## Background
An integrator of automated warehouses builds deep-lane pallet stores for food and drink distributors, and buys by tender. In these stores a stacker crane carries a flat, self-powered cart to a rail channel. The cart drives in under the pallets, lifts one off the rails and moves it. The integrator needs about 200 carts a year, at a middle price. Each comes with a short channel, closed at both ends, for its acceptance run.

## Goals
- Carry 1,500 kg on pallets 1,200 mm across the channel and 800 mm deep, up to 40 m in, and return.
- Travel at 110 m/min empty and at least 60 m/min loaded.
- Raise or lower a pallet within 3 s. Carry it at least 10 mm clear of the rails, and pass at least 20 mm below stored pallets when lowered.
- Make 20 trips an hour, 16 hours a day, 300 days a year. After each trip, be ready again within 25 s in the crane's cradle, which can supply 2.5 kW DC. The power supply must last five years.
- Cross a 20 mm gap between cradle and channel under full load.
- Survive running into the closed end at full loaded speed.

## Constraints
- Rail webs stand 956 mm apart. The running ledges reach inward until they are 820 mm apart. Pallets stand 170 mm above the ledges, and the rack's cross beams lie 84 mm below them.
- The cradle takes 1,100 mm of length and 300 kg.
- Halls are dry, with dust and pallet splinters.
- An emergency stop to EN 60204-1 must work without software. Power must lock off from outside, even with a pallet overhead.
- The maker is a steel fabrication and machining shop. It can't mill a welded frame of this size, and its tumbler takes only small pieces.

The designer's answer:

## What the channel and the pallet ask

The loaded cart weighs about 1,750 kg, or 17.2 kN. Rolling resistance at 2% is about 345 N. Gaining 0.47 m/s² adds 823 N, so starting takes 1,168 N.

The gap sets the wheel loads. I use eight wheels, in pairs 200 mm apart near each end. With an outer wheel over the gap, the inner one takes 17.2 × 262/(262 + 162)/2 = 5.3 kN. With an inner wheel over it, the outer one takes 17.2 × 262/(262 + 362)/2 = 3.6 kN.

A trip of 40 m in loaded and 40 m back empty costs about 28 kJ, at 70% efficiency and with the electronics.

## Three choices that fix the layout

| Choice | Option | At the brief's limits | Verdict |
|---|---|---|---|
| Energy | Lithium battery | 480,000 trips in five years need about 1.25 kWh at 3,000 full cycles: some 12 kg, and worn out by then | Loses |
| | Two supercapacitor modules | 75 F; from 48 to 38 V they give ½ × 75 × (48² − 38²) = 32 kJ; 8.4 kg | Chosen |
| Lift | Four screw jacks | 15.4 kN × 15 mm/s is 231 W; at 35% efficiency, 660 W | Loses |
| | Eccentrics on two shafts | 346 N m × 1.05 rad/s / 0.85 = 427 W at the peak | Chosen |
| Traction | One driven axle | Its wheels lose their load at the gap, and the cart can stall | Loses |
| | Both outer axles, joined by chain | One axle always keeps its grip | Chosen |

## Hanging the body between the ledges

The wheels are 120 mm in diameter and run on the ledges. The tub hangs between the ledges, with its underside 35 mm below them. That leaves room for the lift gearbox, which reaches 25 mm below the ledge. The cart therefore can't roll on a floor.

With the deck down, the grip strips lie at 141 mm, 29 mm under stored pallets. A 45 mm stroke brings them to 186 mm, 16 mm above the rails.

Four corner rollers measure 952 mm across, which leaves 2 mm at each web.

## Travel

A 1,000 W servo with an 8:1 gearbox gives 390 N rated and 1,170 N peak at the wheels, against 345 N and 1,168 N asked. Peak gearbox torque is 76 N m of its 100. At 3,000 rpm the cart could do about 140 m/min. It needs that reserve on the way back, when the bank has fallen from 48 to about 39 V: 140 × 39/48 = 114 m/min, where a 10:1 gearbox would leave 91. The controller holds the cart to 110 m/min empty and 62 loaded. The chains see 70 N m / 32.5 mm = 2.2 kN.

The driven axles sit 0.4 mm lower than the inner wheels, so an empty cart stands on its driven tyres. An axle's 25 mm journal bends at 3.6 kN × 46.5 mm / 1,534 mm³ = 109 MPa. With both chains at full pull, the far axle bends at 370 N m / 3,217 mm³ = 115 MPa, before its keyway.

The frame can't be milled after welding. The bearing seats are therefore finished in the flat side plates first, and self-aligning roller bearings accept the remaining error. One bearing on each shaft locates it; the other floats.

## Lift

Each shaft carries two eccentrics with a throw of 22.5 mm. Pallet and deck ask 15.4 kN × 22.5 mm = 346 N m at mid-stroke. A 750 W servo, geared 200:1 in all, gives 406 N m. The gearbox delivers 277 N m of its rated 350. Both ends of the stroke are dead centres, where the load asks no torque; the motor's brake holds in between. Each duplex chain pulls 173 N m / 50.7 mm = 3.4 kN. The shafts bend at about 100 MPa, before their keyways.

The pallet bears 60 mm outside the tracks that the eccentrics push on. Two ribs between the lift beams are to take that moment: 221 N m each / 2,667 mm³ = 83 MPa. Only 8 mm of their 20 laps under the beams; the seams there must still be worked out for 480,000 lifts. The beams still roll a little and swing the guide pins inward, so the bushes on the right are slotted by 6 mm.

## Pieces for 200 carts a year

Bar and sheet need little more than jigs at this volume. Only the 1,600 treads a year get a mould.

| Pieces | Material | Process, and what it asks |
|---|---|---|
| Tub | S235, 4 mm | Laser, fold; edges broken by hand, as it is too large to tumble |
| Side and motor plates | S355, 10 mm | Laser; seats finished before welding |
| Deck plate and ends | S355, 5 and 4 mm | Laser, fold, butt weld |
| Lift beams and ribs | S355 bar | Sawn, welded; beams then drilled and reamed in a jig |
| Axles, lift shafts | 42CrMo4 | Ground bar, only the ends turned |
| Hubs, housings, rollers, eccentrics | C45 | Turned; the hubs' and housings' seats cut in one chucking with the rim or pilot |
| Tracks | C45 | Hardened, running face ground |
| Lift tyres | 42CrMo4 | Turned with a crown, to bear on a tilted track |
| Treads | TPU | Moulded on primed hubs |
| Cheeks | S235, 3 mm | Laser, three bends, tumbled |
| Guide bushes | Phosphor bronze | Turned |
| Rails of the test channel | Galvanised DX51D, 4 mm | Laser, fold |

Motors, gearboxes, chains, sprockets, bearings, capacitors, drives and sensors are bought. All ball and roller bearings are sealed against dust.

## Power, stop and cables

Two copper shoes under the belly meet the cradle's charger. At 40 A the bank regains 10 V in 75 × 10 / 40 = 19 s.

The stop button acts through a safety relay. The relay removes the drives' torque and the brakes' supply, whatever the software does. A lockable isolator sits in the far end wall, under any pallet. The bank stays live behind it, so a clear guard covers its posts, and it can be emptied into a resistor at a service socket.

Cables that run from end to end lie on the tub's floor and in ducts. Where cables cross over a shaft they are tied to a steel guard. Nothing is wired to the moving deck.

## Assembly and service

1. Weld the chassis on a jig and paint it.
2. Fit gearmotors and electrics on the open floor.
3. Lower the shafts through open slots in the side plates, then push bearings and housings on from outside.
4. Close the chains. Sliding shoes, a roller and a slotted motor mount take up their slack.
5. Add the lift frame, wheels, rollers and cheeks.
6. Screw on the deck.

Eight screws release the deck plate and open the cart from above; the lift beams and ribs stay in place.

## Check against the brief

- **1,500 kg, 40 m in and back:** not shown yet for the load, as the ribs' seams have to be worked out. The energy is enough by calculation with a new bank, 32 kJ against 28. At its usual end of life, with a fifth less capacitance, it gives 26. Charging to 50 V would restore 32; the buyer must say if the cradle can.
- **Speed:** met by calculation with a new bank, 110 m/min empty and 62 loaded; to be tested on the way back, when the bank at 39 V leaves 114 m/min for the 110. An aged one falls to 37 V and leaves 108, so it too needs the 50 V.
- **Lift within 3 s:** 2 s plus ramps with the bank at 48 V; about 2.5 s plus ramps at 39 V, to be tested.
- **Clearance under stored pallets:** 29 mm to a flat pallet; to be tested with a sagging one.
- **Clearance over the rails:** 16 mm unloaded; to be tested with a sagging pallet.
- **Trip rate and recharge:** met; about 90 s a trip, of which 19 s charging at 1.9 kW.
- **Five-year supply:** to be tested; 480,000 cycles.
- **20 mm gap:** not shown yet; the axles' fatigue at keyways and seats has to be worked out, and the treads are to be tested at 5.3 kN.
- **Closed end:** not met yet, because of the cheeks and the guide pins' spigots (see below); to be tested. Two buffers take 1,260 J. At 62 m/min the loaded cart brings ½ × 1,750 × 1.03² = 930 J, and a motor still at its peak adds (1,170 − 345) N × 0.1 m = 83 J, so 1,013 J in all. At 70 m/min it would be 1,191 + 83 = 1,274 J, which is too much; the lower speed costs 4 s a trip. A loaded cart that escapes the controller's limit can still overrun the buffers; it needs an overspeed trip, which isn't in the model yet. Posts 80 mm wide back the cheeks and leave 14 mm free at the inner fold, where the buffer's 2.4 MPa bends the sheet at 2.4 × 14² / 2 / 1.5 = 160 MPa. Posts of 60 mm would leave 34 mm, at 920 MPa. The outer edge stands 18 mm free, and the same sum gives 2.4 × 18² / 2 / 1.5 = 260 MPa, above the sheet's 235; it would bend back towards the side plate, 5 mm behind. The cheeks must become 4 mm thick, for 146 MPa, before the buffer test.
- **Rail fit:** met; the lowest switch passes 20 mm above the cross beams.
- **Length:** met, 1,003 mm over the cheek screws.
- **Mass:** estimated at 250 kg; to be weighed.
- **Dust and splinters:** to be tested. The side guards cover the chains only while the deck is down.
- **Emergency stop:** met. It works without software, and its button is a red mushroom on a yellow plate; EN 60204-1 wouldn't pass a black one. Key and antenna leave 37 mm between them, so the 30 mm head has 3.5 mm on each side. It stands 2 mm prouder than the antenna, for the palm, and 5 mm behind the cheeks.
- **Lock-off:** met for drives and controls; the bank itself stays live.
- **Acceptance channel:** drawn, 2.8 m long, with buffers at both ends.
- **Price:** not costed.

Two more weak spots stay open. There is no reserve battery, so a flat cart must be refilled at its socket or towed out; I have to ask the buyer if that will do. A buffer blow with the deck up also bends the guide pins' 18 mm spigots at about 260 MPa, if the pallet slides at a friction of 0.6 and all four pins share it. With their 0.5 mm of play they may not, so the spigots must be sized again.

Next comes the buffer test, at 62 m/min with a full pallet and the motor driving on. Release waits for it and for the open points above.

design.py (build123d, millimetres) builds the pieces and their assembly, and ends with product, the parts list, where each made piece names the folder of its shop programs. Its other words: bodies: what moves as one, the first standing still; joins: how the copies of a body hold; joints: a tree, each at 0 in the pose drawn; stops: copies that meet at the end of a range; couples: gears, screws, belts and cables; followers: pushed along until they touch; cables: drawn only; order: each copy with the way it comes from, and how far; show: about six seconds of the product at work; stands: false if it is held, hung or bolted down; mounted: what a wall, door or bench holds; carries: the load of its use; yearly: how many are made in a year; spec: the ratings, loads, sizes and flows of such a product; drives: what moves each axis; tools: tool points with their payload. Part 1 of 5:

FILE: design.py
"""Automatic with supercapacitors, on a short length of its rack channel."""

import math

from build123d import *


# x runs across the channel and y along it. Heights count from the running ledge of the rails.
FIT = 0.04  # off the shaft, in a slip fit
PRESS = 0.012  # on the shaft or off the bore in a bearing seat: m5 and M7
EDGE = 0.5  # lead-in chamfer
DEBURR = 0.3  # cut edges of pieces too large to tumble are broken by hand after cutting
FLOAT = 0.25  # at each end of a shaft or pin that lies between welded plates
CLEAR = {3: 3.4, 4: 4.5, 5: 5.5, 6: 6.6, 8: 9, 10: 11, 12: 13.5}  # clearance holes, ISO 273
SINK = 2.24  # head of a countersunk screw, in diameters, ISO 10642

# Rack channel that the shuttle runs in
RAIL_L, RAIL_T = 2600, 4  # a channel is 40 to 45 m long
RAIL_WEB_X, RAIL_LIP_X, RAIL_TOP_X = 478, 410, 535
RAIL_H, RAIL_LIP = 170, 45
RAIL_HOLE, RAIL_HOLE_PITCH, RAIL_HOLE_COUNT, RAIL_HOLE_Z = 10, 100, 24, (87, 140)
FLARE_L, FLARE_ANGLE, FLARE_Z, FLARE_ROOT = 100, 6, (12, 156), 6  # each end of the web opens by 10, to lead the guide rollers in
RACK_BEAM_L, RACK_BEAM_W, RACK_BEAM_H, RACK_BEAM_WALL, RACK_BEAM_R = 1070, 100, 40, 5, 8
RACK_BEAM_PITCH = 840
RACK_BEAM_Y = [(k - 1.5) * RACK_BEAM_PITCH for k in range(4)]
SUPPORT_W, SUPPORT_H, SUPPORT_L, SUPPORT_WALL, SUPPORT_R = 60, 80, 50, 5, 8
SUPPORT_SCREW_Y, SUPPORT_SCREW_Z = 12, -28
LIP_SCREW_Y = [y + e * SUPPORT_SCREW_Y for y in RACK_BEAM_Y[1:-1] for e in (-1, 1)]  # none behind the stops
RAIL_BRACKET_T, RAIL_BRACKET_W, RAIL_BRACKET_LEG, RAIL_BRACKET_RELIEF, WEB_SCREW_Z = 4, 50, 42, (10, 6), (113, 150)  # behind the web
STOP_T, STOP_W, STOP_LEG, STOP_TOP, STOP_X, STOP_BEVEL = 8, 120, 84, 70, 345, 50
STOP_Y = RACK_BEAM_Y[-1] - STOP_LEG / 2  # both ends are closed here; a channel's mouth is open, with the cradle's stops before it
# The two buffers of an end take 1260 J in 100 mm, at 19 kN each; the loaded shuttle at its full 1.03 m/s brings 930 J, and a motor that drives on 83 J.
BUFFER_Z, BUFFER_D, BUFFER_L, BUFFER_THREAD, BUFFER_FORCE = 15, 100, 150, 12, 19000
END_PLATE_W, END_PLATE_TOP = 240, 145  # target of the range sensor, 25 under the pallets: from 3.4 m its beam may be 1.5 degrees off any way
LEDGE = RACK_BEAM_H + SUPPORT_H + RAIL_T  # above the floor

# Tub and frame
TUB_T, TUB_X, TUB_Y, BELLY, TUB_TOP = 4, 397, 464, -35, 122
FLOOR = BELLY + TUB_T
WALL_FOLD_X, WALL_EAR_Z, NOSE_Y, NOSE_TOP = 348, 8, 489, 97
SIDE_T, SIDE_X, SIDE_TOP = 10, 385, 118
SIDE_OUT = SIDE_X + SIDE_T
TOW_D, TOW_X, TOW_Y = 14, 367, 474  # for a hook, in the floor under each cheek post
SHAFT_SLOT = 34  # the shafts are lowered through these
PLATE_T, TAB_PLAY = 8, 0.2  # cross members and forks
CROSS_Y, CROSS_TOP, CROSS_TAB_Z, CROSS_TAB_W = 65, 70, 35, 40
CROSS_NOTCH = (28, 23)  # cable way at each lower corner
# x, z, width, height: for the chain runs, over all that their tensioners can move them
CROSS_WINDOWS = [(-278, -18, 80, 60), (-258, -10, 40, 76), (-298, 76, 40, 40), (305, 12, 26, 52)]
GLAND_Y, GLAND_Z, GLAND_D, GLAND_PITCH = -420, 87, 12, 1.5
GUARD_T, GUARD_Y, GUARD_Z, GUARD_SCREW_Y, GUARD_SCREW_Z = 2, 456, (102, 125), (-440, -300, 0, 300, 440), 110  # under the deck's skirts

# End face
WINDOW_W, WINDOW_H, WINDOW_Z, WINDOW_SCREW_X, WINDOW_SCREW_Z = 55, 27, 52, 35, 20
PANE_W, PANE_LOW, PANE_TOP, PANE_T = 88, 10, 72, 3
BRACKET_T, LAMP_SHELF_Z, LAMP_DEPTH = 2, 33, 26
# The range sensor's two screws stand one over the other and squeeze a rubber pad: a quarter turn of one tips the beam by 0.36 degrees
AIMING_PAD_T, AIMING_SQUEEZE = 3, 0.5
RED_X, GREEN_X, RANGE_X, LAMP_HOLE = -16, 4, 20, 12.2
# The approach sensor looks out under the lamps. Its beam passes under the carried pallet, and meets a stored one 0.7 to 1.5 m ahead
# and its load from farther off; the loaded shuttle stops in 1.1 m. The gap is measured there, and the rest of the way is counted by the encoder
APPROACH_X, APPROACH_Y, APPROACH_Z, APPROACH_TILT, APPROACH_W, APPROACH_FOOT_Z = -6, 53, 33, 10, 36, (6, 27)
BEAM_SLOT_W, BEAM_SLOT_Y, BEAM_SLOT_TOP = 24, 17, 43  # in the lamp bracket
PANEL_W, PANEL_H, PANEL_T, PANEL_X, PANEL_Z, PANEL_SCREWS = 143, 60, 2, 175.5, 39, 131
PANEL_CUTOUT = (114, 40)
KEY_X, BUTTON_X, ANTENNA_X = 135, 165.5, 207.5
KEY_D, BUTTON_D = 19, 16
ANTENNA_W, ANTENNA_H, ANTENNA_RISE = 47, 60, 24
CRADLE_SWITCH_X, CRADLE_SWITCH_Y, CRADLE_SWITCH_CUBE, CRADLE_SWITCH_DROP = -313, -438, 18, 11

# Corners
CHEEK_T, CHEEK_IN, CHEEK_LOW, CHEEK_TOP, CHEEK_R = 3, 305, -25, 100, 7
CHEEK_SCREW_X, CHEEK_SCREW_Z, CHEEK_THREAD = 351, 40, 8
CHEEK_POST_W, CHEEK_POST_D, CHEEK_POST_H, CHEEK_POST_WALL, CHEEK_POST_R = 80, 30, 106, 5, 8  # box section behind the cheek, as far as its inner edge
CHEEK_POST_X = SIDE_X - CHEEK_POST_W / 2
CHEEK_Y = TUB_Y + CHEEK_POST_D + CHEEK_T
CHEEK_GAP = 6  # between its flange and the wall
WING_X, WING_BACK = 456, 451
WING_TAB_X, WING_TAB_LOW = (412, 447), 66
LUG_Z, LUG_L = (20, 62), 24
EYE_W, EYE_L, EYE_H, EYE_X, EYE_Y = 52, 38, 20, 429, -471  # corner sensor
EYE_SCREWS, EYE_LIGHTS = [(-21, -12), (19, 9)], (-7, 14)
ROLLER_D, ROLLER_H, ROLLER_X, ROLLER_Y, ROLLER_Z = 66, 28, 443, 459, 37
FORK_W, FORK_END, FORK_R, FORK_TAB, FORK_GAP = 60, 472, 24, 30, 30
FORK_Z = (ROLLER_Z - FORK_GAP / 2 - PLATE_T, ROLLER_Z + FORK_GAP / 2)
PIN_HEAD_D, PIN_HEAD_H, PIN_L, SHIM = 38, 3, 51, (20, 28, 1)

# Deck
DECK_T, DECK_X, DECK_Y, DECK_Z, SKIRT_LOW = 5, 465, 470, 140, 106
STEP_X, STEP_H, STEP_ANGLE = 288, 7, 30
MIDDLE_Z = DECK_Z - STEP_H
RAMP_Y, RAMP_ANGLE, DECK_END_T = 425, 14, 4
APRON_LOW, APRON_X = 75, (252, 297)
# The pallet bears 60 outside the tracks. Two ribs, welded between the lift beams and lapped under them, take that moment; the plate is only screwed on
RIB_W, RIB_T, RIB_LAP, RIB_GAP, RIB_Y = 40, 20, 25, 1, 350
STRIP_W, STRIP_L, STRIP_T, STRIP_X = 100, 846, 1, 405
DECK_SCREW_X, DECK_SCREW_Y = 330, (-325, -225, 135, 235)
OPENING_X, OPENING_Y, OPENING = -202, 40, (36, 90)
OPENING_PLATE, OPENING_SLOT_Y = (56, 110), 66  # under the opening
SIGHT_X, SIGHT_Y, SIGHT_PLATE, SIGHT_SLOT, SIGHT_SCREWS, SIGHT_T = 104, 418, (80, 50), (34, 14), 66, 2  # the slots are open: nothing lies between sensor and pallet

# Ball bearings, ISO 15, and a sealed spherical roller bearing, which is 5 wider than the open 22205: bore, outside, width, outside of the inner ring
B6205, B6004, B6817, B22205 = (25, 52, 15, 33.6), (20, 42, 12, 27), (85, 110, 13, 93), (25, 52, 23, 30)
# Circlips, DIN 471 and 472: thickness, groove diameter, groove width, ring width
CLIP = {20: (1.2, 19, 1.3, 2.6), 25: (1.2, 23.9, 1.3, 3), 30: (1.5, 28.6, 1.6, 3.5), 85: (3, 81.5, 3.15, 7.8), 52: (2, 55, 2.15, 4.7)}
# Parallel keys, DIN 6885: width, height, depth in the shaft, depth in the hub
KEY = {20: (6, 6, 3.5, 2.8), 25: (8, 7, 4, 3.3), 30: (8, 7, 4, 3.3), 32: (10, 8, 5, 3.3), 35: (10, 8, 5, 3.3)}
# Roller chains, ISO 606: pitch, roller, inner width, plate thickness, plate height, tooth width, middle of each row
CHAIN_08B, CHAIN_10B = (12.7, 8.51, 7.75, 1.7, 11.8, 7.2, (0,)), (15.875, 10.16, 9.65, 1.7, 14.7, 9, (-8.3, 8.3))


def pitch_radius(chain, teeth):
    return chain[0] / 2 / math.sin(math.pi / teeth)


# Running gear
WHEEL_D, WHEEL_W, WHEEL_X, TYRE_T, WHEEL_PAIR = 120, 40, 416, 8, 200
AXLE_DROP = 0.4  # the driven tyres are squeezed so much before the idlers bear, and keep their grip when the shuttle is empty
IDLER_Z = WHEEL_D / 2
AXLE_Z = IDLER_Z - AXLE_DROP
TRAVEL_TEETH, AXLE_PITCHES, MOTOR_PITCHES = 16, 57, 17
AXLE_Y = AXLE_PITCHES * CHAIN_08B[0] / 2
IDLER_Y = AXLE_Y - WHEEL_PAIR
AXLE_D, AXLE_END, SHOULDER_X = 32, 441, 378
HUB_D, HUB_DISH_D, HUB_DISH, HUB_BOSS_D = WHEEL_D - 2 * TYRE_T, 88, 14, 42
WHEEL_SPACER = (25.1, B22205[3], 4)  # bore, outside, length
HUB_KEY_L, WHEEL_KEY_X, AXLE_KEY_L, AXLE_KEY_X = 25, 425, 63, 278
CAP_D, CAP_T, CAP_THREAD = 42, 7, 22
HOUSING_D, HOUSING_T, HOUSING_PILOT, HOUSING_LIP_D, HOUSING_BOLTS = 96, 10, 64, 44, 80
HOUSING_BACK, HUB_LIP = 5, 4
STUB_FLANGE_D, STUB_FLANGE_L, STUB_NECK_D, STUB_THREAD_END = 44, 19, 32, -26
LONG_CHAIN_X, SHORT_CHAIN_X = 305, 272
TRAVEL_RATIO, TRAVEL_Z, TRAVEL_FACE_X = 8, 50, 226
TRAVEL_Y = AXLE_Y - math.sqrt((MOTOR_PITCHES * CHAIN_08B[0]) ** 2 - (AXLE_Z - TRAVEL_Z) ** 2)
TRAVEL_PLATE_END, TRAVEL_PLATE_TOP, TRAVEL_PLATE_BEVEL, LIFT_PLATE_Z = 214, 116, 45, (-27, 102)
MOTOR_TAB_W, MOTOR_TAB_L, TRAVEL_TAB_Z, LIFT_TAB_Z = 20, 6, 15, 48  # tabs that locate the motor plates in the cross members
MOTOR_SLIDE = (-4.5, 1.5)  # of the gearmotor in its slots: takes up 9 mm of the motor chain
DRAW_THREAD, DRAW_L, DRAW_EYE = 6, 40, (6.1, 14, 7)  # eye bolt, DIN 444, that draws the gearmotor back and holds it against the chain
JOCKEY, JOCKEY_Y, JOCKEY_TRAVEL = (10, 40, 18, 17), -290, (-45, 2)  # tension roller, sized as a bearing: takes up 13 mm of the axle chain
JOCKEY_Z = AXLE_Z - pitch_radius(CHAIN_08B, TRAVEL_TEETH) + (CHAIN_08B[4] + JOCKEY[1]) / 2 + FIT
JOCKEY_T, JOCKEY_W, JOCKEY_TOP, JOCKEY_FOOT_X, JOCKEY_SCREW_X, JOCKEY_SCREWS = 4, 44, 70, 328, 320, 30
WASHER = {6: (6.4, 12, 1.6), 8: (8.4, 16, 1.6), 10: (10.5, 20, 2), 20: (21, 37, 3)}  # ISO 7089
JOCKEY_FACE_X = LONG_CHAIN_X - JOCKEY[2] / 2 - WASHER[10][2]
DRAW_X = TRAVEL_FACE_X + SIDE_T + WASHER[6][2] + DRAW_EYE[2] / 2

# Lift
THROW = 22.5
STROKE = 2 * THROW
BEAM_W, BEAM_T, BEAM_L, BEAM_X = 60, 20, 846, 350
TRACK_W, TRACK_T, TRACK_L, TRACK_SCREWS, TRACK_BORE = 25, 16, 115, 90, (14, 9)
BEAM_Z = DECK_Z - DECK_T - BEAM_T
RING_X, RING_D, RING_W, RING_CROWN, RING_LIP_D, RING_PRESS = 345, 128, 20, 300, 104, 0.03  # crowned tyre on each lift bearing
LIFT_Z = BEAM_Z - TRACK_T - RING_D / 2 + THROW
LIFT_TEETH, PINION_TEETH, LIFT_CENTRES = 20, 16, 236.9  # 48 links with 2 mm of slack; the load keeps one run of each chain tight
LIFT_RATIO, LIFT_MOTOR_Z, LIFT_FACE_X = 160, 35, -226
LIFT_Y = math.sqrt(LIFT_CENTRES**2 - (LIFT_Z - LIFT_MOTOR_Z) ** 2)
NEAR_CHAIN_X, FAR_CHAIN_X = -298, -258
LIFT_SHAFT_D, LIFT_SEAT_D, LIFT_SHAFT_END, LIFT_KEY_L = 35, 30, 405, 63
ECCENTRIC_L, ECCENTRIC_COLLAR_D, ECCENTRIC_COLLAR = 31, 92, 6
ECCENTRIC_X = RING_X - B6817[2] / 2 - ECCENTRIC_COLLAR
# Under load each beam rolls up to 0.6 degrees and swings its pins 0.9 inward. So the bushes are short, and those on the right are slotted.
GUIDE_Y, GUIDE_D, GUIDE_L, GUIDE_SPIGOT, GUIDE_Z = 105, 20, 102, (18, 19), 82
GUIDE_BLOCK, GUIDE_SCREWS = (58, 50, 20), 30
BUSH_D, BUSH_BORE, BUSH_PRESS, BUSH_FLANGE, BUSH_SLIDE = 32, 20.5, 0.05, (36, 2), 6
OVERRUN = 2  # of the deck, before the circlips of the guides stop it
GUIDE_GRIP = BEAM_Z - GUIDE_Z + BUSH_FLANGE[1] + STROKE + OVERRUN
# The switches see a disc under one pin, at 2; the pin itself stays 13 from their faces, and the guide 25 from their axes.
LIFT_SWITCH_Z, SWITCH_D, SWITCH_L, SWITCH_GAP = (10, 54), 12, 50, 2
SWITCH_TIP_Y = GUIDE_Y - CAP_D / 2 - SWITCH_GAP
# A shoe presses the slack run of each lift chain inward, by 38 at most: that takes up 12 mm.
SHOE_W, SHOE_L, SHOE_H, SHOE_BEVEL, SHOE_Y, SHOE_GAP = 36, 36, 22, 5, 125, 3
SHOE_PIN_D, SHOE_PRESS, SHOE_THREAD = 14, 0.1, 18
SHOE_POST_T, SHOE_POST_W, SHOE_POST_TOP, SHOE_POST_KNEE, SHOE_SLOT_Z = 6, 30, 124, (103, 100), (-18.5, 113)

# Drives
# Planetary gearboxes: flange, its thickness, pilot, bolt circle, bolt, body, length, shaft, shaft length, key length
LIFT_GEARBOX, TRAVEL_GEARBOX = (120, 15, 90, 145, 8, 115, 170, 32, 100, 70), (122, 10, 80, 110, 6, 80, 100, 25, 50, 40)
MOTOR_SQUARE, MOTOR_PILOT, MOTOR_BOLTS, MOTOR_SHAFT, MOTOR_SHAFT_L, MOTOR_FLANGE = 80, 70, 90, 19, 35, 8  # servo frame 80
LIFT_STATOR_L, TRAVEL_STATOR_L, BRAKE_L, ENCODER_L, SOCKET_RISE, SOCKET_L = 100, 120, 42, 28, 52, 22
LIFT_TORQUE, TRAVEL_TORQUE, MOTOR_RPM, OVERLOAD = 2.39, 3.18, 3000, 3  # N m of 750 W and 1000 W

# Electrics on the floor of the tub
EAR, EAR_T, POST_H = 12, 4, 10
CONVERTER, FUSE, CONTACTOR, DIODE = (106, 76, 38), (96, 34, 40), (64, 50, 66), (70, 34, 21)
SERVO_DRIVE, RADIO, RELAY, SENSOR_BOX = (150, 76, 46), (90, 70, 28), (60, 70, 45), (148, 30, 22)
PRECHARGE, MONITOR = (60, 28, 25), (80, 50, 28)
CAPACITOR, CAPACITOR_FEET, CAPACITOR_POST, CAPACITOR_POST_R = (248, 130, 106), (262, 90), (100, 35, 18), 8
CAPACITOR_PLUG, CAPACITOR_INSERT, POST_GUARD_RISE, POST_GUARD_T, POST_GUARD_RIM = (40, 20), (70, 45), 20, 2, 12
# x, y and turn of each
CONVERTER_AT, FUSE_AT, CONTACTOR_AT, DIODE_AT = (213, -299, 0), (87, -305, 0), (175, 427, 0), (145, 0, 90)
PRECHARGE_AT, MONITOR_AT = (215, 280, 90), (-125, 160, 0)
DRIVES_AT, RADIO_AT, RELAY_AT = [(100, 299, 0), (-120, 299, 0)], (22, -415, 0), (280, -415, 0)
BOXES_AT, CAPACITORS_AT = [(-170, -425, 0), (-170, 425, 180)], [(-129, -144, 0), (149, -144, 180)]
POSTS_AT = [(SIGHT_X, -SIGHT_Y, 0), (SIGHT_X, SIGHT_Y, 180), (OPENING_X, OPENING_SLOT_Y, 0)]
PORT_PITCH, PORTS = 18, 8
SENSOR, SENSOR_SCREWS, SENSOR_Z = (32, 14, 22), 20, 100
POST_W, POST_Y, POST_FOOT_Y, POST_SCREWS, POST_SCREW_Y = 40, 16, 42, 24, 32
BOARD_L, BOARD_W, BOARD_T, BOARD_X, BOARD_Y, BOARD_HOLES, STANDOFF_L = 180, 80, 1.6, -172, -299, (170, 70), 10
HOOD, HOOD_T, HOOD_RISE, HOOD_SKIRT, HOOD_SIDE_Y = (184, 84), 2, 60, 62, (-12, 38)  # its side shields the board from the lift chain
BOARD_ROW_Y, BOARD_PLUG_H = -23, 9
BOARD_PLUGS = {"deck down": -71, "deck up": -57, "drives": -41, "far box": -18, "near box": 10, "radio": 33, "relay": 51, "supply": 68}
CHARGE_X, CHARGE_FLANGE, CHARGE_BOSS, CHARGE_SCREWS, CHARGE_R = 215, (96, 110, 8), (76, 80, 8), (60, 95), 6
CONTACT, CONTACT_PITCH, CONTACT_BEVEL, CONTACT_SCREW_L = (28, 70, 10), 40, (7, 4), 45
SLEEVE_D, SLEEVE_HEAD, SLEEVE_PLAY, SPRING_WASHER = 12, (18, 4), 0.2, (6.4, 14, 1.5)
SLEEVE_L = CHARGE_FLANGE[2] + CHARGE_BOSS[2]
DUCT_L, DUCT_W, DUCT_H, DUCT_WALL, DUCT_X, DUCT_Y, DUCT_SCREWS = 220, 22, 20, 2, 370, 192, 180
MIDDLE_DUCT_AT = (-221, 260, 90)
# A guard stands over each shaft where leads cross it or run beside it, 4 to 6 clear; they are tied to its slots
SHAFT_GUARD_T, SHAFT_GUARD_L, SHAFT_GUARD_W, SHAFT_GUARD_Z = 3, 200, 49, (46, 84)
SHAFT_GUARD_STEM, SHAFT_GUARD_FOOT, SHAFT_GUARD_SCREWS, SHAFT_GUARD_SCREW_Y = 50, 22, 30, -39
TIE_SLOT, TIE_PITCH, TIE_COUNT, TIE_Z = (8, 3), 16, 12, 59
SHAFT_GUARDS_AT = [(-61, -AXLE_Y, 0), (48, -LIFT_Y, 0), (-85, LIFT_Y, 0), (-61, AXLE_Y, 180)]

# The isolator and the service socket sit in the far wall, behind the plane of the cheeks, and are reached from outside under any pallet
ISOLATOR, ISOLATOR_NECK, ISOLATOR_X = (60, 56, 28), 40, 262
SOCKET, SOCKET_NECK, SOCKET_X = (44, 44, 25), 26, 72
WALL_UNIT_Z, WALL_SCREW_RIM, NECK_L = 20, 6, TUB_T + 3
WALL_UNITS = [(ISOLATOR_X, ISOLATOR, ISOLATOR_NECK), (SOCKET_X, SOCKET, SOCKET_NECK)]

UP, DOWN = (Align.CENTER, Align.CENTER, Align.MIN), (Align.CENTER, Align.CENTER, Align.MAX)
SIDES = (1, -1)  # right, left
ENDS = (-1, 1)  # near, far
CORNERS = [(s, e) for e in ENDS for s in SIDES]


def grid(dx, dy):
    """The corners of a rectangle about the origin, or the two ends of a line."""
    return sorted({(i * dx / 2, j * dy / 2) for i in (-1, 1) for j in (-1, 1)})


def bolt_square(circle):
    return grid(circle / math.sqrt(2), circle / math.sqrt(2))


def bolt_cross(circle):
    return grid(circle, 0) + grid(0, circle)


def level(spots, z):
    return [(*spot, z) for spot in spots]


def on_floor(spot, points):
    """Where points of a unit lie in the tub."""
    return [tuple(Vector(spot[:2]) + Vector(p).rotate(Axis.Z, spot[2]))[:2] for p in points]


def wall_screws(size):
    return grid(size[0] - 2 * WALL_SCREW_RIM, size[1] - 2 * WALL_SCREW_RIM)


WALL_HOLES = [(x + u, WALL_UNIT_Z + v) for x, size, _ in WALL_UNITS for u, v in wall_screws(size)]
EARED_UNITS = [(CONVERTER_AT, CONVERTER), (FUSE_AT, FUSE), (CONTACTOR_AT, CONTACTOR), (DIODE_AT, DIODE), (RADIO_AT, RADIO), (RELAY_AT, RELAY)]
EARED_UNITS += [(spot, SERVO_DRIVE) for spot in DRIVES_AT] + [(spot, SENSOR_BOX) for spot in BOXES_AT]
EARED_UNITS += [(PRECHARGE_AT, PRECHARGE), (MONITOR_AT, MONITOR)]
UNIT_HOLES = [p for spot, size in EARED_UNITS for p in on_floor(spot, grid(size[0] + EAR, 0))]
CAPACITOR_HOLES = [p for spot in CAPACITORS_AT for p in on_floor(spot, grid(*CAPACITOR_FEET))]
CHARGE_HOLES = on_floor((CHARGE_X, 0, 0), grid(*CHARGE_SCREWS))
POST_HOLES = [p for spot in POSTS_AT for p in on_floor(spot, [(x, POST_SCREW_Y) for x, _ in grid(POST_SCREWS, 0)])]
DUCTS_AT = [(s * DUCT_X, e * DUCT_Y, 90) for s, e in CORNERS] + [MIDDLE_DUCT_AT]
DUCT_HOLES = [p for spot in DUCTS_AT for p in on_floor(spot, grid(DUCT_SCREWS, 0))]
JOCKEY_HOLES = on_floor((JOCKEY_SCREW_X, JOCKEY_Y, 0), grid(0, JOCKEY_SCREWS))
BOARD_SCREWS = grid(*BOARD_HOLES) + grid(0, BOARD_HOLES[1])
STANDOFF_HOLES = on_floor((BOARD_X, BOARD_Y, 0), BOARD_SCREWS)
SHAFT_GUARD_FEET = [(x, SHAFT_GUARD_SCREW_Y) for x, _ in grid(SHAFT_GUARD_SCREWS, 0)]
SHAFT_GUARD_HOLES = [p for spot in SHAFT_GUARDS_AT for p in on_floor(spot, SHAFT_GUARD_FEET)]
FLOOR_TAPS = {4: UNIT_HOLES + CAPACITOR_HOLES + CHARGE_HOLES + POST_HOLES + DUCT_HOLES + JOCKEY_HOLES + SHAFT_GUARD_HOLES, 3: STANDOFF_HOLES}
PANEL_TAPS = [(PANEL_X + x, PANEL_Z) for x, _ in grid(PANEL_SCREWS, 0)]
SEATS = [(-AXLE_Y, AXLE_Z), (AXLE_Y, AXLE_Z), (-LIFT_Y, LIFT_Z), (LIFT_Y, LIFT_Z)]
SEAT_TAPS = [(y + u, z + v) for y, z in SEATS for u, v in bolt_square(HOUSING_BOLTS)]
GUARD_TAPS = [(y, GUARD_SCREW_Z) for y in GUARD_SCREW_Y]
STUB_SEATS = [(e * IDLER_Y, IDLER_Z) for e in ENDS]
GUIDE_HOLES = [(e * GUIDE_Y + u, GUIDE_Z + GUIDE_BLOCK[2] / 2) for e in ENDS for u, _ in grid(GUIDE_SCREWS, 0)]
POST_GUARD_HOLES = [p for spot in CAPACITORS_AT for p in on_floor(spot, [(CAPACITOR_INSERT[0], e * CAPACITOR_INSERT[1]) for e in ENDS])]
LIFT_BOLTS, TRAVEL_BOLTS = bolt_square(LIFT_GEARBOX[3]), bolt_cross(TRAVEL_GEARBOX[3])  # the latter lie clear of both chains
DECK_HOLES = [(s * DECK_SCREW_X, y) for s in SIDES for y in DECK_SCREW_Y]
SIGHT_TAPS = [(SIGHT_X + u, e * SIGHT_Y) for e in ENDS for u, _ in grid(SIGHT_SCREWS, 0)]
BEAM_TAPS = {6: [(DECK_SCREW_X - BEAM_X, y) for y in DECK_SCREW_Y],
             8: [(RING_X - BEAM_X, e * LIFT_Y + v) for e in ENDS for _, v in grid(0, TRACK_SCREWS)]}
BEAM_SEATS = [(0, e * GUIDE_Y) for e in ENDS]


def outline(points):
    with BuildSketch() as sketch:
        Polygon(*points, align=None)
    return sketch.sketch


def half_section(points):
    """Radius and height, for a revolve about z."""
    return Plane.XZ * outline(points)


def folded(line, t):
    """The section of a sheet that lies to the right of a line, bent with an inside radius of one thickness."""
    front = [Vector(p) for p in line]
    ways = [(b - a).normalized() for a, b in zip(front, front[1:])]
    normals = [Vector(w.Y, -w.X) for w in (ways[0], *ways, ways[-1])]
    back = [p + (m + n) * (t / (1 + m.dot(n))) for p, m, n in zip(front, normals, normals[1:])]
    with BuildSketch() as section:
        Polygon(*front, *back[::-1], align=None)
        for k in range(1, len(front) - 1):
            outside, inside = (front[k], back[k]) if ways[k - 1].cross(ways[k]).Z < 0 else (back[k], front[k])
            fillet(section.vertices().sort_by_distance(outside)[0], 2 * t)
            fillet(section.vertices().sort_by_distance(inside)[0], t)
    return section.sketch


def cut_edges(sheet):
    """Where the two sides of a folded sheet end: round its outline and its openings, without the round holes."""
    faces = {face: set(face.edges()) for face in sheet.faces()}
    sides, edges = list(sheet.faces().sort_by(SortBy.AREA)[-2:]), ShapeList()
    for side in sides:
        for edge in side.edges().filter_by(lambda e: not e.is_closed):
            other = next(face for face, rim in faces.items() if edge in rim and face != side)
            if other.normal_at(edge @ 0.5).dot(side.normal_at(edge @ 0.5)) < 0.99:
                edges.append(edge)
            elif other not in sides:  # the side runs on round a bend
                sides.append(other)
    return edges


def slope(degrees):
    return math.tan(math.radians(degrees))


# ---------------------------------------------------------------- rack channel

def make_rail(deburr=DEBURR):
    line = [(RAIL_LIP_X, -RAIL_LIP), (RAIL_LIP_X, 0), (RAIL_WEB_X, 0), (RAIL_WEB_X, RAIL_H), (RAIL_TOP_X, RAIL_H)]
    root = RAIL_L / 2 + FLARE_ROOT
    flare = [(RAIL_WEB_X, RAIL_L / 2), (RAIL_WEB_X, root), (RAIL_WEB_X + (FLARE_L - FLARE_ROOT) * slope(FLARE_ANGLE), RAIL_L / 2 + FLARE_L)]
    with BuildPart() as rail:
        extrude(Plane.XY.offset(FLARE_Z[0]) * folded(flare, RAIL_T), amount=FLARE_Z[1] - FLARE_Z[0], dir=(0, 0, 1))
        ledge = folded([*line[:2], (RAIL_WEB_X - 2 * RAIL_T, 0)], RAIL_T)  # runs on under the flare
        extrude(Plane.XZ.offset(-RAIL_L / 2) * ledge, amount=FLARE_L, dir=(0, 1, 0))
        mirror(about=Plane.XZ)
        extrude(Plane.XZ * folded(line, RAIL_T), amount=RAIL_L / 2, both=True)
        with BuildSketch(Plane.YZ.offset(RAIL_WEB_X)):  # the corner sensors count these holes
            with Locations(*[(0, z) for z in RAIL_HOLE_Z]):
                with GridLocations(RAIL_HOLE_PITCH, 1, RAIL_HOLE_COUNT, 1):
                    Circle(RAIL_HOLE / 2)
            with Locations(*[(y, z) for y in RACK_BEAM_Y for z in WEB_SCREW_Z]):
                Circle(CLEAR[6] / 2)
        extrude(amount=RAIL_T, mode=Mode.SUBTRACT)
        with BuildSketch(Plane.YZ.offset(RAIL_LIP_X)):
            with Locations(*[(y, SUPPORT_SCREW_Z) for y in LIP_SCREW_Y]):
                Circle(CLEAR[5] / 2)
        extrude(amount=RAIL_T, mode=Mode.SUBTRACT)
        if deburr:  # the outline, and the holes that stay open
            holes = rail.edges().filter_by(GeomType.CIRCLE).filter_by(lambda e: math.isclose(e.radius, RAIL_HOLE / 2))
            chamfer(cut_edges(rail.part) + holes, deburr)
    return rail.part


def make_rack_beam():
    with BuildPart() as beam:
        with BuildSketch(Plane.YZ):
            RectangleRounded(RACK_BEAM_W, RACK_BEAM_H, RACK_BEAM_R)
            offset(amount=-RACK_BEAM_WALL, mode=Mode.SUBTRACT)
        extrude(amount=RACK_BEAM_L / 2, both=True)
        chamfer(beam.faces().filter_by(Axis.X).edges(), DEBURR)
    return beam.part


SUPPORT_TAP_Z = SUPPORT_SCREW_Z + RAIL_T + SUPPORT_H / 2


def make_rail_support():
    with BuildPart() as support:
        with BuildSketch(Plane.XZ):
            RectangleRounded(SUPPORT_W, SUPPORT_H, SUPPORT_R)
            offset(amount=-SUPPORT_WALL, mode=Mode.SUBTRACT)
        extrude(amount=SUPPORT_L / 2, both=True)
        with BuildSketch(Plane.YZ):
            with Locations(*[(e * SUPPORT_SCREW_Y, SUPPORT_TAP_Z) for e in ENDS]):
                Circle(5 / 2)
        extrude(amount=-SUPPORT_W, mode=Mode.SUBTRACT)
    return support.part


BEAM_TOP = RACK_BEAM_H - LEDGE


def channel(width, leg, t):
    """Its back lies on x = 0, and its legs point along +x."""
    return folded([(leg, -width / 2), (0, -width / 2), (0, width / 2), (leg, width / 2)], t)


def make_rail_bracket():
    """Stands on a beam: the rail's web is screwed to its back, and the pallet flange rests on its legs."""
    top = RAIL_H - RAIL_T
    with BuildPart() as bracket:
        extrude(Plane.XY.offset(BEAM_TOP) * channel(RAIL_BRACKET_W, RAIL_BRACKET_LEG, RAIL_BRACKET_T), amount=top - BEAM_TOP, dir=(0, 0, 1))
        with Locations((0, 0, top)):  # clear of the rail's bend
            Box(2 * RAIL_BRACKET_RELIEF[0], RAIL_BRACKET_W, 2 * RAIL_BRACKET_RELIEF[1], mode=Mode.SUBTRACT)
        with BuildSketch(Plane.YZ):
            with Locations(*[(0, z) for z in WEB_SCREW_Z]):
                Circle(6 / 2)
        extrude(amount=RAIL_BRACKET_T, mode=Mode.SUBTRACT)
    return bracket.part


def make_rail_stop():
    """A channel whose legs brace the back that carries the buffer."""
    with BuildPart() as stop:
        extrude(Plane.XY.offset(BEAM_TOP) * channel(STOP_W, STOP_LEG, STOP_T), amount=STOP_TOP - BEAM_TOP, dir=(0, 0, 1))
        chamfer(stop.edges().filter_by(Axis.Y).group_by(Axis.X)[-1].group_by(Axis.Z)[-1], STOP_BEVEL)
        with BuildSketch(Plane.YZ):
            with Locations((0, BUFFER_Z)):
                Circle(CLEAR[BUFFER_THREAD] / 2)
        extrude(amount=STOP_T, mode=Mode.SUBTRACT)
    return stop.part


def make_end_plate():
    with BuildPart() as plate:
        with BuildSketch() as blank:
            with Locations((0, BEAM_TOP)):
                Rectangle(END_PLATE_W, END_PLATE_TOP - BEAM_TOP, align=(Align.CENTER, Align.MIN))
            fillet(blank.vertices().group_by(Axis.Y)[-1], 10)
        extrude(amount=RAIL_T)
    return plate.part


# ---------------------------------------------------------------- welded chassis

def make_tub(deburr=DEBURR):
    line = [(TUB_Y, TUB_TOP), (TUB_Y, BELLY), (-TUB_Y, BELLY), (-TUB_Y, TUB_TOP)]
    relief_y = TUB_Y - 2 * TUB_T - TUB_T / 2
    with BuildPart() as tub:
        extrude(Plane.YZ * folded(line, TUB_T), amount=WALL_FOLD_X, both=True)
        with BuildSketch(Plane.XY.offset(BELLY)):  # the floor runs on under the side plates and the cheeks
            Rectangle(2 * TUB_X, 2 * relief_y)
            with Locations(*[(s * (TUB_X + WALL_FOLD_X + TUB_T) / 2, 0) for s in SIDES]):
                RectangleRounded(TUB_X - WALL_FOLD_X - TUB_T, 2 * NOSE_Y, 2)
        extrude(amount=TUB_T)
        with Locations(*[(0, e * (TUB_Y - TUB_T / 2), WALL_EAR_Z) for e in ENDS]):  # the walls reach out to the side plates
            Box(2 * SIDE_X, TUB_T, TUB_TOP - WALL_EAR_Z, align=UP)
        with BuildSketch(Plane.XZ):  # both walls alike; the far one
            with Locations((0, WINDOW_Z)):
                RectangleRounded(WINDOW_W, WINDOW_H, 4)
            with Locations(*[(s * WINDOW_SCREW_X, WINDOW_SCREW_Z) for s in SIDES]):
                Circle(CLEAR[4] / 2)
        extrude(amount=TUB_Y, both=True, mode=Mode.SUBTRACT)
        with BuildSketch(Plane.XZ):  # near wall, behind the control plate
            with Locations((PANEL_X, PANEL_Z)):
                RectangleRounded(*PANEL_CUTOUT, 6)
            with Locations(*PANEL_TAPS):
                Circle(4 / 2)
        extrude(amount=TUB_Y, mode=Mode.SUBTRACT)
        with BuildSketch(Plane.XZ):  # far wall, for the isolator and the service socket
            for x, _, neck in WALL_UNITS:
                with Locations((x, WALL_UNIT_Z)):
                    Circle(neck / 2 + 0.25)
            with Locations(*WALL_HOLES):
                Circle(CLEAR[4] / 2)
        extrude(amount=-TUB_Y, mode=Mode.SUBTRACT)
        with BuildSketch(Plane.XY.offset(BELLY)):
            with Locations(*grid(2 * TOW_X, 2 * TOW_Y)):
                Circle(TOW_D / 2)
            with Locations((CHARGE_X, 0)):
                RectangleRounded(CHARGE_BOSS[0] + 1, CHARGE_BOSS[1] + 1, CHARGE_R)
            with Locations((CRADLE_SWITCH_X, CRADLE_SWITCH_Y)):
                Circle(SWITCH_D / 2 + 0.25)
            for d, spots in FLOOR_TAPS.items():
                with Locations(*spots):
                    Circle(d / 2)
        extrude(amount=TUB_T, mode=Mode.SUBTRACT)
        if deburr:
            chamfer(cut_edges(tub.part), deburr)
    return tub.part


def make_side_plate():
    half = [(NOSE_Y, FLOOR), (NOSE_Y, NOSE_TOP - 4), (NOSE_Y - 4, NOSE_TOP), (TUB_Y, NOSE_TOP), (TUB_Y, SIDE_TOP)]
    with BuildPart() as plate:
        with BuildSketch():
            Polygon(*half, *[(-y, z) for y, z in half[::-1]], align=None)
            with Locations(*SEATS):
                Circle(HOUSING_PILOT / 2, mode=Mode.SUBTRACT)
                Rectangle(SHAFT_SLOT, SIDE_TOP, align=(Align.CENTER, Align.MIN), mode=Mode.SUBTRACT)
            with Locations(*SEAT_TAPS):
                Circle(8 / 2, mode=Mode.SUBTRACT)
            with Locations(*STUB_SEATS):
                Circle(B6205[0] / 2, mode=Mode.SUBTRACT)
            with Locations(*GUIDE_HOLES):
                Circle(CLEAR[8] / 2, mode=Mode.SUBTRACT)
            with Locations(*GUARD_TAPS):
                Circle(4 / 2, mode=Mode.SUBTRACT)
            with Locations((GLAND_Y, GLAND_Z)):
                Circle(GLAND_D / 2, mode=Mode.SUBTRACT)
            with Locations(*[(e * (CROSS_Y + PLATE_T / 2), CROSS_TAB_Z) for e in ENDS]):
                Rectangle(PLATE_T + TAB_PLAY, CROSS_TAB_W + TAB_PLAY, mode=Mode.SUBTRACT)
            with Locations(*[(e * ROLLER_Y, z + PLATE_T / 2) for e in ENDS for z in FORK_Z]):
                Rectangle(FORK_TAB + TAB_PLAY, PLATE_T + TAB_PLAY, mode=Mode.SUBTRACT)
        extrude(amount=SIDE_T)
    return plate.part


def make_side_guard():
    """Keeps fingers and splinters from the chains while the deck is down; it lifts only inside the fenced rack"""
    with BuildPart() as guard:
        with BuildSketch():
            with Locations((0, sum(GUARD_Z) / 2)):
                RectangleRounded(2 * GUARD_Y, GUARD_Z[1] - GUARD_Z[0], 3)
            with Locations(*SEATS):
                Circle(HOUSING_D / 2 + 1.5, mode=Mode.SUBTRACT)
            with Locations(*GUARD_TAPS):
                Circle(CLEAR[4] / 2, mode=Mode.SUBTRACT)
        extrude(amount=GUARD_T)
    return guard.part


CORNER_PLATE = (SIDE_X - WALL_FOLD_X - TAB_PLAY, WALL_EAR_Z - FLOOR - TAB_PLAY)


def make_corner_plate():
    """Closes the tub's wall behind a cheek"""
    with BuildPart() as plate:
        with BuildSketch():
            RectangleRounded(*CORNER_PLATE, 1)
        extrude(amount=TUB_T)
    return plate.part


def make_cross_member():
    with BuildPart() as member:
        with BuildSketch():
            with Locations((0, FLOOR)):
                Rectangle(2 * SIDE_X, CROSS_TOP - FLOOR, align=(Align.CENTER, Align.MIN))
            with Locations((0, CROSS_TAB_Z)):
                Rectangle(2 * (SIDE_OUT - 2), CROSS_TAB_W)
            with Locations(*[(s * SIDE_X, FLOOR) for s in SIDES]):
                RectangleRounded(2 * CROSS_NOTCH[0], 2 * CROSS_NOTCH[1], 4, mode=Mode.SUBTRACT)
            for x, z, w, h in CROSS_WINDOWS:
                with Locations((x, z)):
                    RectangleRounded(w, h, 4, mode=Mode.SUBTRACT)
            with Locations(*[(-BEAM_X, z) for z in LIFT_SWITCH_Z]):
                Circle(SWITCH_D / 2 + 0.25, mode=Mode.SUBTRACT)
            with Locations((LIFT_FACE_X - SIDE_T / 2, LIFT_TAB_Z), (TRAVEL_FACE_X + SIDE_T / 2, TRAVEL_TAB_Z)):
                Rectangle(SIDE_T + TAB_PLAY, MOTOR_TAB_W + TAB_PLAY, mode=Mode.SUBTRACT)
            with Locations((DRAW_X, TRAVEL_Z)):
                Circle(CLEAR[DRAW_THREAD] / 2, mode=Mode.SUBTRACT)
        extrude(amount=PLATE_T)
    return member.part


SLOT_PLAY = 0.2


def make_lift_motor_plate():
    """About the axis of its gearbox. It hangs between the cross members by its tabs."""
    low, top = (z - LIFT_MOTOR_Z for z in LIFT_PLATE_Z)
    with BuildPart() as plate:
        with BuildSketch():
            with Locations((0, (low + top) / 2)):
                RectangleRounded(2 * CROSS_Y, top - low, 8)
            with Locations((0, LIFT_TAB_Z - LIFT_MOTOR_Z)):
                Rectangle(2 * (CROSS_Y + MOTOR_TAB_L), MOTOR_TAB_W)
            Circle((LIFT_GEARBOX[2] + SLOT_PLAY) / 2, mode=Mode.SUBTRACT)
            with Locations(*LIFT_BOLTS):
                Circle(LIFT_GEARBOX[4] / 2, mode=Mode.SUBTRACT)
        extrude(amount=SIDE_T)
    return plate.part


def make_travel_motor_plate(slide=MOTOR_SLIDE):
    """About the axis of its gearbox, which slides in slots."""
    y0, y1, low, top = CROSS_Y + PLATE_T - TRAVEL_Y, TRAVEL_PLATE_END - TRAVEL_Y, FLOOR - TRAVEL_Z, TRAVEL_PLATE_TOP - TRAVEL_Z
    with BuildPart() as plate:
        with BuildSketch() as blank:
            Polygon((y0, low), (y1, low), (y1, top), (y0 + TRAVEL_PLATE_BEVEL, top), (y0, top - TRAVEL_PLATE_BEVEL), align=None)
            fillet(blank.vertices().group_by(Axis.Y)[-1], 10)
            with Locations((y0, TRAVEL_TAB_Z - TRAVEL_Z)):
                Rectangle(2 * MOTOR_TAB_L, MOTOR_TAB_W)
            for d, spots in ((TRAVEL_GEARBOX[2], [(0, 0)]), (CLEAR[TRAVEL_GEARBOX[4]], TRAVEL_BOLTS)):
                with Locations(*spots):
                    if slide:
                        with Locations((sum(slide) / 2, 0)):
                            SlotCenterToCenter(slide[1] - slide[0], d + SLOT_PLAY, mode=Mode.SUBTRACT)
                    else:
                        Circle(d / 2, mode=Mode.SUBTRACT)
        extrude(amount=SIDE_T)
    return plate.part


def make_shoe_post():
    """Stands beside a lift chain. Its slot serves a shoe under the lower run, or over the upper one."""
    y0, y1 = CROSS_Y + PLATE_T, SHOE_Y + SHOE_POST_W / 2
    with BuildPart() as post:
        with BuildSketch() as blank:
            Polygon((y0, FLOOR), (y1, FLOOR), (y1, SHOE_POST_TOP), (y1 - SHOE_POST_W, SHOE_POST_TOP), SHOE_POST_KNEE, (y0, CROSS_TOP), align=None)
            fillet(blank.vertices().group_by(Axis.Y)[-1], 6)
            with Locations((SHOE_Y, sum(SHOE_SLOT_Z) / 2)):
                SlotCenterToCenter(SHOE_SLOT_Z[1] - SHOE_SLOT_Z[0], CLEAR[8], rotation=90, mode=Mode.SUBTRACT)
        extrude(amount=SHOE_POST_T)
    return post.part


def make_cheek_post():
    """Backs a cheek, and leads a buffer's blow into the side plate. Turned over, it serves the other side."""
    with BuildPart() as post:
        with BuildSketch():
            RectangleRounded(CHEEK_POST_W, CHEEK_POST_D, CHEEK_POST_R)
            offset(amount=-CHEEK_POST_WALL, mode=Mode.SUBTRACT)
        extrude(amount=CHEEK_POST_H / 2, both=True)
        with BuildSketch(Plane.XZ):
            with Locations((CHEEK_SCREW_X - CHEEK_POST_X, 0)):
                Circle(CHEEK_THREAD / 2)
        extrude(amount=CHEEK_POST_D, mode=Mode.SUBTRACT)
    return post.part


def make_fork_plate():
    with BuildPart() as fork:
        with BuildSketch() as blank:
            with Locations((SIDE_OUT - ROLLER_X, 0)):
                Rectangle(FORK_END - SIDE_OUT, FORK_W, align=(Align.MIN, Align.CENTER))
                Rectangle(SIDE_T - 2, FORK_TAB, align=(Align.MAX, Align.CENTER))
            fillet(blank.vertices().group_by(Axis.X)[-1], FORK_R)
            Circle(B6004[0] / 2, mode=Mode.SUBTRACT)
        extrude(amount=PLATE_T)
    return fork.part


# ---------------------------------------------------------------- corners and end faces

def cheek(side):
    """The near right one, or its mirror image. It is screwed to its post, and its flange lies on the side plate's nose."""
    t, front, back = CHEEK_T, -CHEEK_Y, -TUB_Y - CHEEK_GAP
    with BuildPart() as plate:
        extrude(Plane.YZ.offset(CHEEK_IN) * folded([(front, CHEEK_LOW), (front, CHEEK_TOP), (back, CHEEK_TOP)], t), amount=SIDE_OUT - CHEEK_IN, dir=(1, 0, 0))
        fillet(plate.edges().filter_by(Axis.Y).group_by(Axis.Z)[0], CHEEK_R)
        wing = [(SIDE_OUT - 2, front + 2 * t), (WING_X, front + 2 * t), (WING_X, -WING_BACK), (SIDE_OUT + 2, -WING_BACK), (SIDE_OUT + 2, back), (SIDE_OUT - 2, back)]
        extrude(Plane.XY.offset(CHEEK_TOP - t) * outline(wing), amount=t, dir=(0, 0, 1))  # reaches out over the roller
        tab = [(-WING_BACK - t, CHEEK_TOP), (2 * t - WING_BACK, CHEEK_TOP), (2 * t - WING_BACK, WING_TAB_LOW)]
        extrude(Plane.YZ.offset(WING_TAB_X[0]) * folded(tab, t), amount=WING_TAB_X[1] - WING_TAB_X[0], dir=(1, 0, 0))
        lug = [(CHEEK_IN + t, front), (CHEEK_IN - 2 * t, front), (CHEEK_IN - 2 * t, front + LUG_L)]
        extrude(Plane.XY.offset(LUG_Z[0]) * folded(lug, t), amount=LUG_Z[1] - LUG_Z[0], dir=(0, 0, 1))  # stiffens the free edge
        with Locations(Plane.XZ.offset(CHEEK_Y)):
            with Locations((CHEEK_SCREW_X, CHEEK_SCREW_Z)):
                Hole(CLEAR[CHEEK_THREAD] / 2, t)
        if side > 0:
            with Locations(*[(EYE_X + x, EYE_Y + y, CHEEK_TOP) for x, y in EYE_SCREWS]):
                Hole(CLEAR[4] / 2, t)
        else:
            mirror(about=Plane.YZ, mode=Mode.REPLACE)
    return plate.part


def make_sensor_cheek():
    return cheek(1)


def make_plain_cheek():
    return cheek(-1)


ROLLER_RIB_D, ROLLER_BORE = 37, B6004[1] - PRESS
ROLLER_OUTSIDE = [(ROLLER_D / 2 - 1, 0), (ROLLER_D / 2, 1), (ROLLER_D / 2, ROLLER_H - 1), (ROLLER_D / 2 - 1, ROLLER_H)]
ROLLER_SEAT = [(ROLLER_BORE / 2 + EDGE, 0), (ROLLER_BORE / 2, EDGE), (ROLLER_BORE / 2, B6004[2]), (ROLLER_RIB_D / 2, B6004[2])]
ROLLER_INSIDE = ROLLER_SEAT + [(r, ROLLER_H - z) for r, z in ROLLER_SEAT[::-1]]


def make_guide_roller():
    with BuildPart() as roller:
        revolve(half_section(ROLLER_OUTSIDE + ROLLER_INSIDE[::-1]), Axis.Z)
    return roller.part


SPACER_L = ROLLER_H - 2 * B6004[2]
SPACER_HALF = [(B6004[3] / 2, 0), (B6004[3] / 2, EDGE), (ROLLER_RIB_D / 2 - 0.3, EDGE)]
SPACER_OUTSIDE = SPACER_HALF + [(r, SPACER_L - z) for r, z in SPACER_HALF[::-1]]
SPACER_INSIDE = [(20.5 / 2, 0), (20.5 / 2, SPACER_L)]


def make_roller_spacer():
    """Between the inner rings; its rim keeps it in the middle until the pin goes in."""
    with BuildPart() as spacer:
        revolve(half_section(SPACER_OUTSIDE + SPACER_INSIDE[::-1]), Axis.Z)
    return spacer.part


PIN_R, PIN_GRIP = (B6004[0] - FIT) / 2, FORK_GAP + 2 * PLATE_T + 2 * FLOAT
PIN_LAND_R = (B6004[0] + FIT) / 2  # pressed into the upper fork plate, so that the pin can't turn

PIN_OUTSIDE = [(PIN_R - 1, -PIN_L), (PIN_R, 1 - PIN_L), (PIN_R, -PLATE_T), (PIN_LAND_R, 1 - PLATE_T), (PIN_LAND_R, 0),
               (PIN_HEAD_D / 2, 0), (PIN_HEAD_D / 2, PIN_HEAD_H - 1), (PIN_HEAD_D / 2 - 1, PIN_HEAD_H)]


def solid_section(outside):
    return half_section([(0, outside[0][1]), *outside, (0, outside[-1][1])])


def clip_groove(d, z, way):
    """The section of a circlip's groove, from z onward."""
    _, bottom, width, _ = CLIP[d]
    mouth = d / 2 + (1 if bottom < d else -1)
    return half_section([(bottom / 2, z), (mouth, z), (mouth, z + way * width), (bottom / 2, z + way * width)])


def make_roller_pin():
    with BuildPart() as pin:
        revolve(solid_section(PIN_OUTSIDE), Axis.Z)
        revolve(clip_groove(20, -PIN_GRIP, -1), Axis.Z, mode=Mode.SUBTRACT)
    return pin.part


def make_control_plate():
    with BuildPart() as plate:
        with BuildSketch():
            RectangleRounded(PANEL_W, PANEL_H, 4)
            with Locations(*grid(PANEL_SCREWS, 0)):
                Circle(CLEAR[4] / 2, mode=Mode.SUBTRACT)
            for x, d in ((KEY_X, KEY_D), (BUTTON_X, BUTTON_D), (ANTENNA_X, BUTTON_D)):
                with Locations((x - PANEL_X, 0)):
                    Circle(d / 2 + 0.15, mode=Mode.SUBTRACT)
        extrude(amount=PANEL_T)
    return plate.part


def make_window_pane():
    with BuildPart() as pane:
        with BuildSketch():
            with Locations((0, (PANE_LOW + PANE_TOP) / 2)):
                RectangleRounded(PANE_W, PANE_TOP - PANE_LOW, 3)
            with Locations(*[(s * WINDOW_SCREW_X, WINDOW_SCREW_Z) for s in SIDES]):
                Circle(CLEAR[4] / 2, mode=Mode.SUBTRACT)
        extrude(amount=PANE_T)
    return pane.part


def make_lamp_bracket():
    """Its front leg lies on the pane, at y = 0."""
    line = [(0, PANE_LOW), (0, LAMP_SHELF_Z), (LAMP_DEPTH, LAMP_SHELF_Z), (LAMP_DEPTH, PANE_TOP)]
    with BuildPart() as bracket:
        extrude(Plane.YZ * folded(line, BRACKET_T), amount=PANE_W / 2, both=True)
        with BuildSketch(Plane.XZ):
            with Locations(*[(s * WINDOW_SCREW_X, WINDOW_SCREW_Z) for s in SIDES]):
                Circle(CLEAR[4] / 2)
            with Locations((RED_X, WINDOW_Z), (GREEN_X, WINDOW_Z)):
                Circle(LAMP_HOLE / 2)
            with Locations((RANGE_X, WINDOW_Z)):
                Circle(4)
                with Locations(*grid(0, SENSOR_SCREWS)):
                    Circle(CLEAR[3] / 2)
        extrude(amount=-2 * LAMP_DEPTH, mode=Mode.SUBTRACT)
        with Locations((APPROACH_X, BEAM_SLOT_Y, BEAM_SLOT_TOP)):  # for the approach sensor's beam
            Box(BEAM_SLOT_W, LAMP_DEPTH, BEAM_SLOT_TOP, align=(Align.CENTER, Align.MIN, Align.MAX), mode=Mode.SUBTRACT)
    return bracket.part


def make_aiming_pad():
    with BuildPart() as pad:
        with BuildSketch():
            RectangleRounded(*SENSOR[:2], 2)
            Circle(4, mode=Mode.SUBTRACT)
            with Locations(*grid(SENSOR_SCREWS, 0)):
                Circle(CLEAR[3] / 2, mode=Mode.SUBTRACT)
        extrude(amount=AIMING_PAD_T)
    return pad.part


APPROACH_SEAT = Pos(APPROACH_X, APPROACH_Y, APPROACH_Z) * Rot(90 - APPROACH_TILT, 0, 0)


def make_approach_bracket():
    """Its front leg lies on the lamp bracket's, at y = 0; its back leg leans by the tilt of the beam."""
    low, high = APPROACH_FOOT_Z
    top = (APPROACH_SEAT * Pos(0, SENSOR[1] / 2 + 3, -BRACKET_T)).position
    line = [(top.Y, top.Z), (top.Y - (top.Z - low) * slope(APPROACH_TILT), low), (0, low), (0, high)]
    with BuildPart() as bracket:
        extrude(Plane.YZ.offset(APPROACH_X) * folded(line, BRACKET_T), amount=APPROACH_W / 2, both=True)
        extrude(Plane.YZ * folded([(8 * BRACKET_T, low), *line[2:]], BRACKET_T), amount=PANE_W / 2, both=True)
        with Locations(*[Location((s * WINDOW_SCREW_X, 0, WINDOW_SCREW_Z), (90, 0, 0)) for s in SIDES]):
            Hole(CLEAR[4] / 2, BRACKET_T)
        with Locations(APPROACH_SEAT):
            Hole(4, BRACKET_T)
            with Locations(*grid(SENSOR_SCREWS, 0)):
                Hole(CLEAR[3] / 2, BRACKET_T)
    return bracket.part


def make_sensor_post():
    line = [(-12, SENSOR_Z), (POST_Y + BRACKET_T, SENSOR_Z), (POST_Y + BRACKET_T, FLOOR + BRACKET_T), (POST_FOOT_Y, FLOOR + BRACKET_T)]
    with BuildPart() as post:
        extrude(Plane.YZ * folded(line, BRACKET_T), amount=POST_W / 2, both=True)
        with Locations((0, 0, SENSOR_Z)):
            Hole(4, BRACKET_T)
            with Locations(*grid(SENSOR_SCREWS, 0)):
                Hole(CLEAR[3] / 2, BRACKET_T)
        with Locations(*[(x, POST_SCREW_Y, FLOOR + BRACKET_T) for x, _ in grid(POST_SCREWS, 0)]):
            Hole(CLEAR[4] / 2, BRACKET_T)
    return post.part


# ---------------------------------------------------------------- deck

STEP_TOP_X = STEP_X + STEP_H / slope(STEP_ANGLE)
WING_Y = RAMP_Y - 1  # the ramp's lower corner meets the plate here
MIDDLE_Y = round(WING_Y + STEP_H / slope(RAMP_ANGLE))


def ramp_underside(y):
    return DECK_Z - DECK_END_T / math.cos(math.radians(RAMP_ANGLE)) - (y - RAMP_Y) * slope(RAMP_ANGLE)


def make_deck_plate(deburr=DEBURR):
    line = [(0, MIDDLE_Z), (STEP_X, MIDDLE_Z), (STEP_TOP_X, DECK_Z), (DECK_X, DECK_Z), (DECK_X, SKIRT_LOW)]
    end, skirt_top, tangent = DECK_Y - DECK_END_T, DECK_Z - 2 * DECK_T, DECK_T * slope(STEP_ANGLE / 2)
    step = Plane(Pos(STEP_X, 0, MIDDLE_Z) * Rot(0, -STEP_ANGLE, 0) * Pos(tangent, 0, 0))
    flat = STEP_H / math.sin(math.radians(STEP_ANGLE)) - 3 * tangent
    knee = RAMP_Y + (ramp_underside(RAMP_Y) - skirt_top) / slope(RAMP_ANGLE)
    with BuildPart() as deck:
        extrude(Plane.XZ * folded(line, DECK_T), amount=end, dir=(0, 1, 0))  # one quarter, trimmed to meet the deck end
        with Locations((0, MIDDLE_Y, MIDDLE_Z)):
            Box(2 * STEP_TOP_X, DECK_Y, 4 * DECK_T, align=(Align.CENTER, Align.MIN, Align.CENTER), mode=Mode.SUBTRACT)
        extrude(step * outline([(0, MIDDLE_Y), (flat, WING_Y), (3 * flat, WING_Y), (3 * flat, DECK_Y), (0, DECK_Y)]), amount=4 * DECK_T, both=True, mode=Mode.SUBTRACT)
        with Locations((STEP_TOP_X + DECK_T, WING_Y, skirt_top)):
            Box(DECK_X, DECK_Y, DECK_Z, align=Align.MIN, mode=Mode.SUBTRACT)
        nose = [(knee, skirt_top), (end - 4, ramp_underside(end - 4)), (end, ramp_underside(end) - 4), (end, skirt_top)]
        extrude(Plane.YZ.offset(DECK_X) * outline(nose), amount=DECK_T, both=True, mode=Mode.SUBTRACT)
        mirror(about=Plane.YZ)
        mirror(about=Plane.XZ)
        with BuildSketch(Plane.XY.offset(MIDDLE_Z)):
            with Locations((OPENING_X, OPENING_Y)):
                RectangleRounded(*OPENING, 3)
            with Locations(*[(SIGHT_X, e * SIGHT_Y) for e in ENDS]):
                RectangleRounded(SIGHT_SLOT[0] + 6, SIGHT_SLOT[1] + 6, 3)
            with Locations(*SIGHT_TAPS):
                Circle(4 / 2)
        extrude(amount=-DECK_T, mode=Mode.SUBTRACT)
        if deburr:  # the skirts and the opening; both ends are welded
            chamfer(cut_edges(deck.part).filter_by_position(Axis.Y, -RIB_Y, RIB_Y), deburr)
        with Locations(*[(x, y, DECK_Z) for x, y in DECK_HOLES]):
            CounterSinkHole(CLEAR[6] / 2, SINK * 6 / 2, DECK_T, 90)
    return deck.part


def make_deck_end(deburr=DEBURR):
    line = [(RAMP_Y, DECK_Z), (DECK_Y, DECK_Z - (DECK_Y - RAMP_Y) * slope(RAMP_ANGLE)), (DECK_Y, APRON_LOW)]
    ramp = Plane(Pos(0, RAMP_Y, DECK_Z) * Rot(-RAMP_ANGLE, 0, 0))
    notch = (MIDDLE_Y - WING_Y) / math.cos(math.radians(RAMP_ANGLE))
    with BuildPart() as end:
        extrude(Plane.YZ * folded(line, DECK_END_T), amount=DECK_X, dir=(1, 0, 0))
        with BuildSketch(ramp):  # room for the sunk middle, and the run-out of the side fold
            Polygon((0, 0), (STEP_TOP_X + 0.6, 0), (STEP_X + 4, notch), (0, notch), align=None)
            Polygon((DECK_X - DECK_T, 0), (DECK_X, 0), (DECK_X, notch - DECK_T), align=None)
        extrude(amount=2 * DECK_END_T, both=True, mode=Mode.SUBTRACT)
        with BuildSketch(Plane.XZ.offset(-DECK_Y)):  # the apron is deep in the middle only
            Polygon((APRON_X[0], APRON_LOW), (DECK_X, APRON_LOW), (DECK_X, SKIRT_LOW), (APRON_X[1], SKIRT_LOW), align=None)
        extrude(amount=DECK_END_T, mode=Mode.SUBTRACT)
        mirror(about=Plane.YZ)
        if deburr:  # round the apron; the ramp is welded
            chamfer(cut_edges(end.part).filter_by_position(Axis.Y, DECK_Y - 2 * DECK_END_T, DECK_Y + 1), deburr)
    return end.part


RIB_TOP, RIB_SHOULDER = MIDDLE_Z - DECK_T - RIB_GAP, BEAM_X - BEAM_W / 2
RIB_X, RIB_REBATE = RIB_SHOULDER + RIB_LAP, RIB_TOP - BEAM_Z


def make_deck_rib():
    """Its top lies on z = 0, and a lift beam in the rebate at each end."""
    with BuildPart() as rib:
        Box(2 * RIB_X, RIB_W, RIB_T, align=DOWN)
        with Locations(*grid(2 * RIB_X - RIB_LAP, 0)):
            Box(RIB_LAP, RIB_W, RIB_REBATE, align=DOWN, mode=Mode.SUBTRACT)
    return rib.part
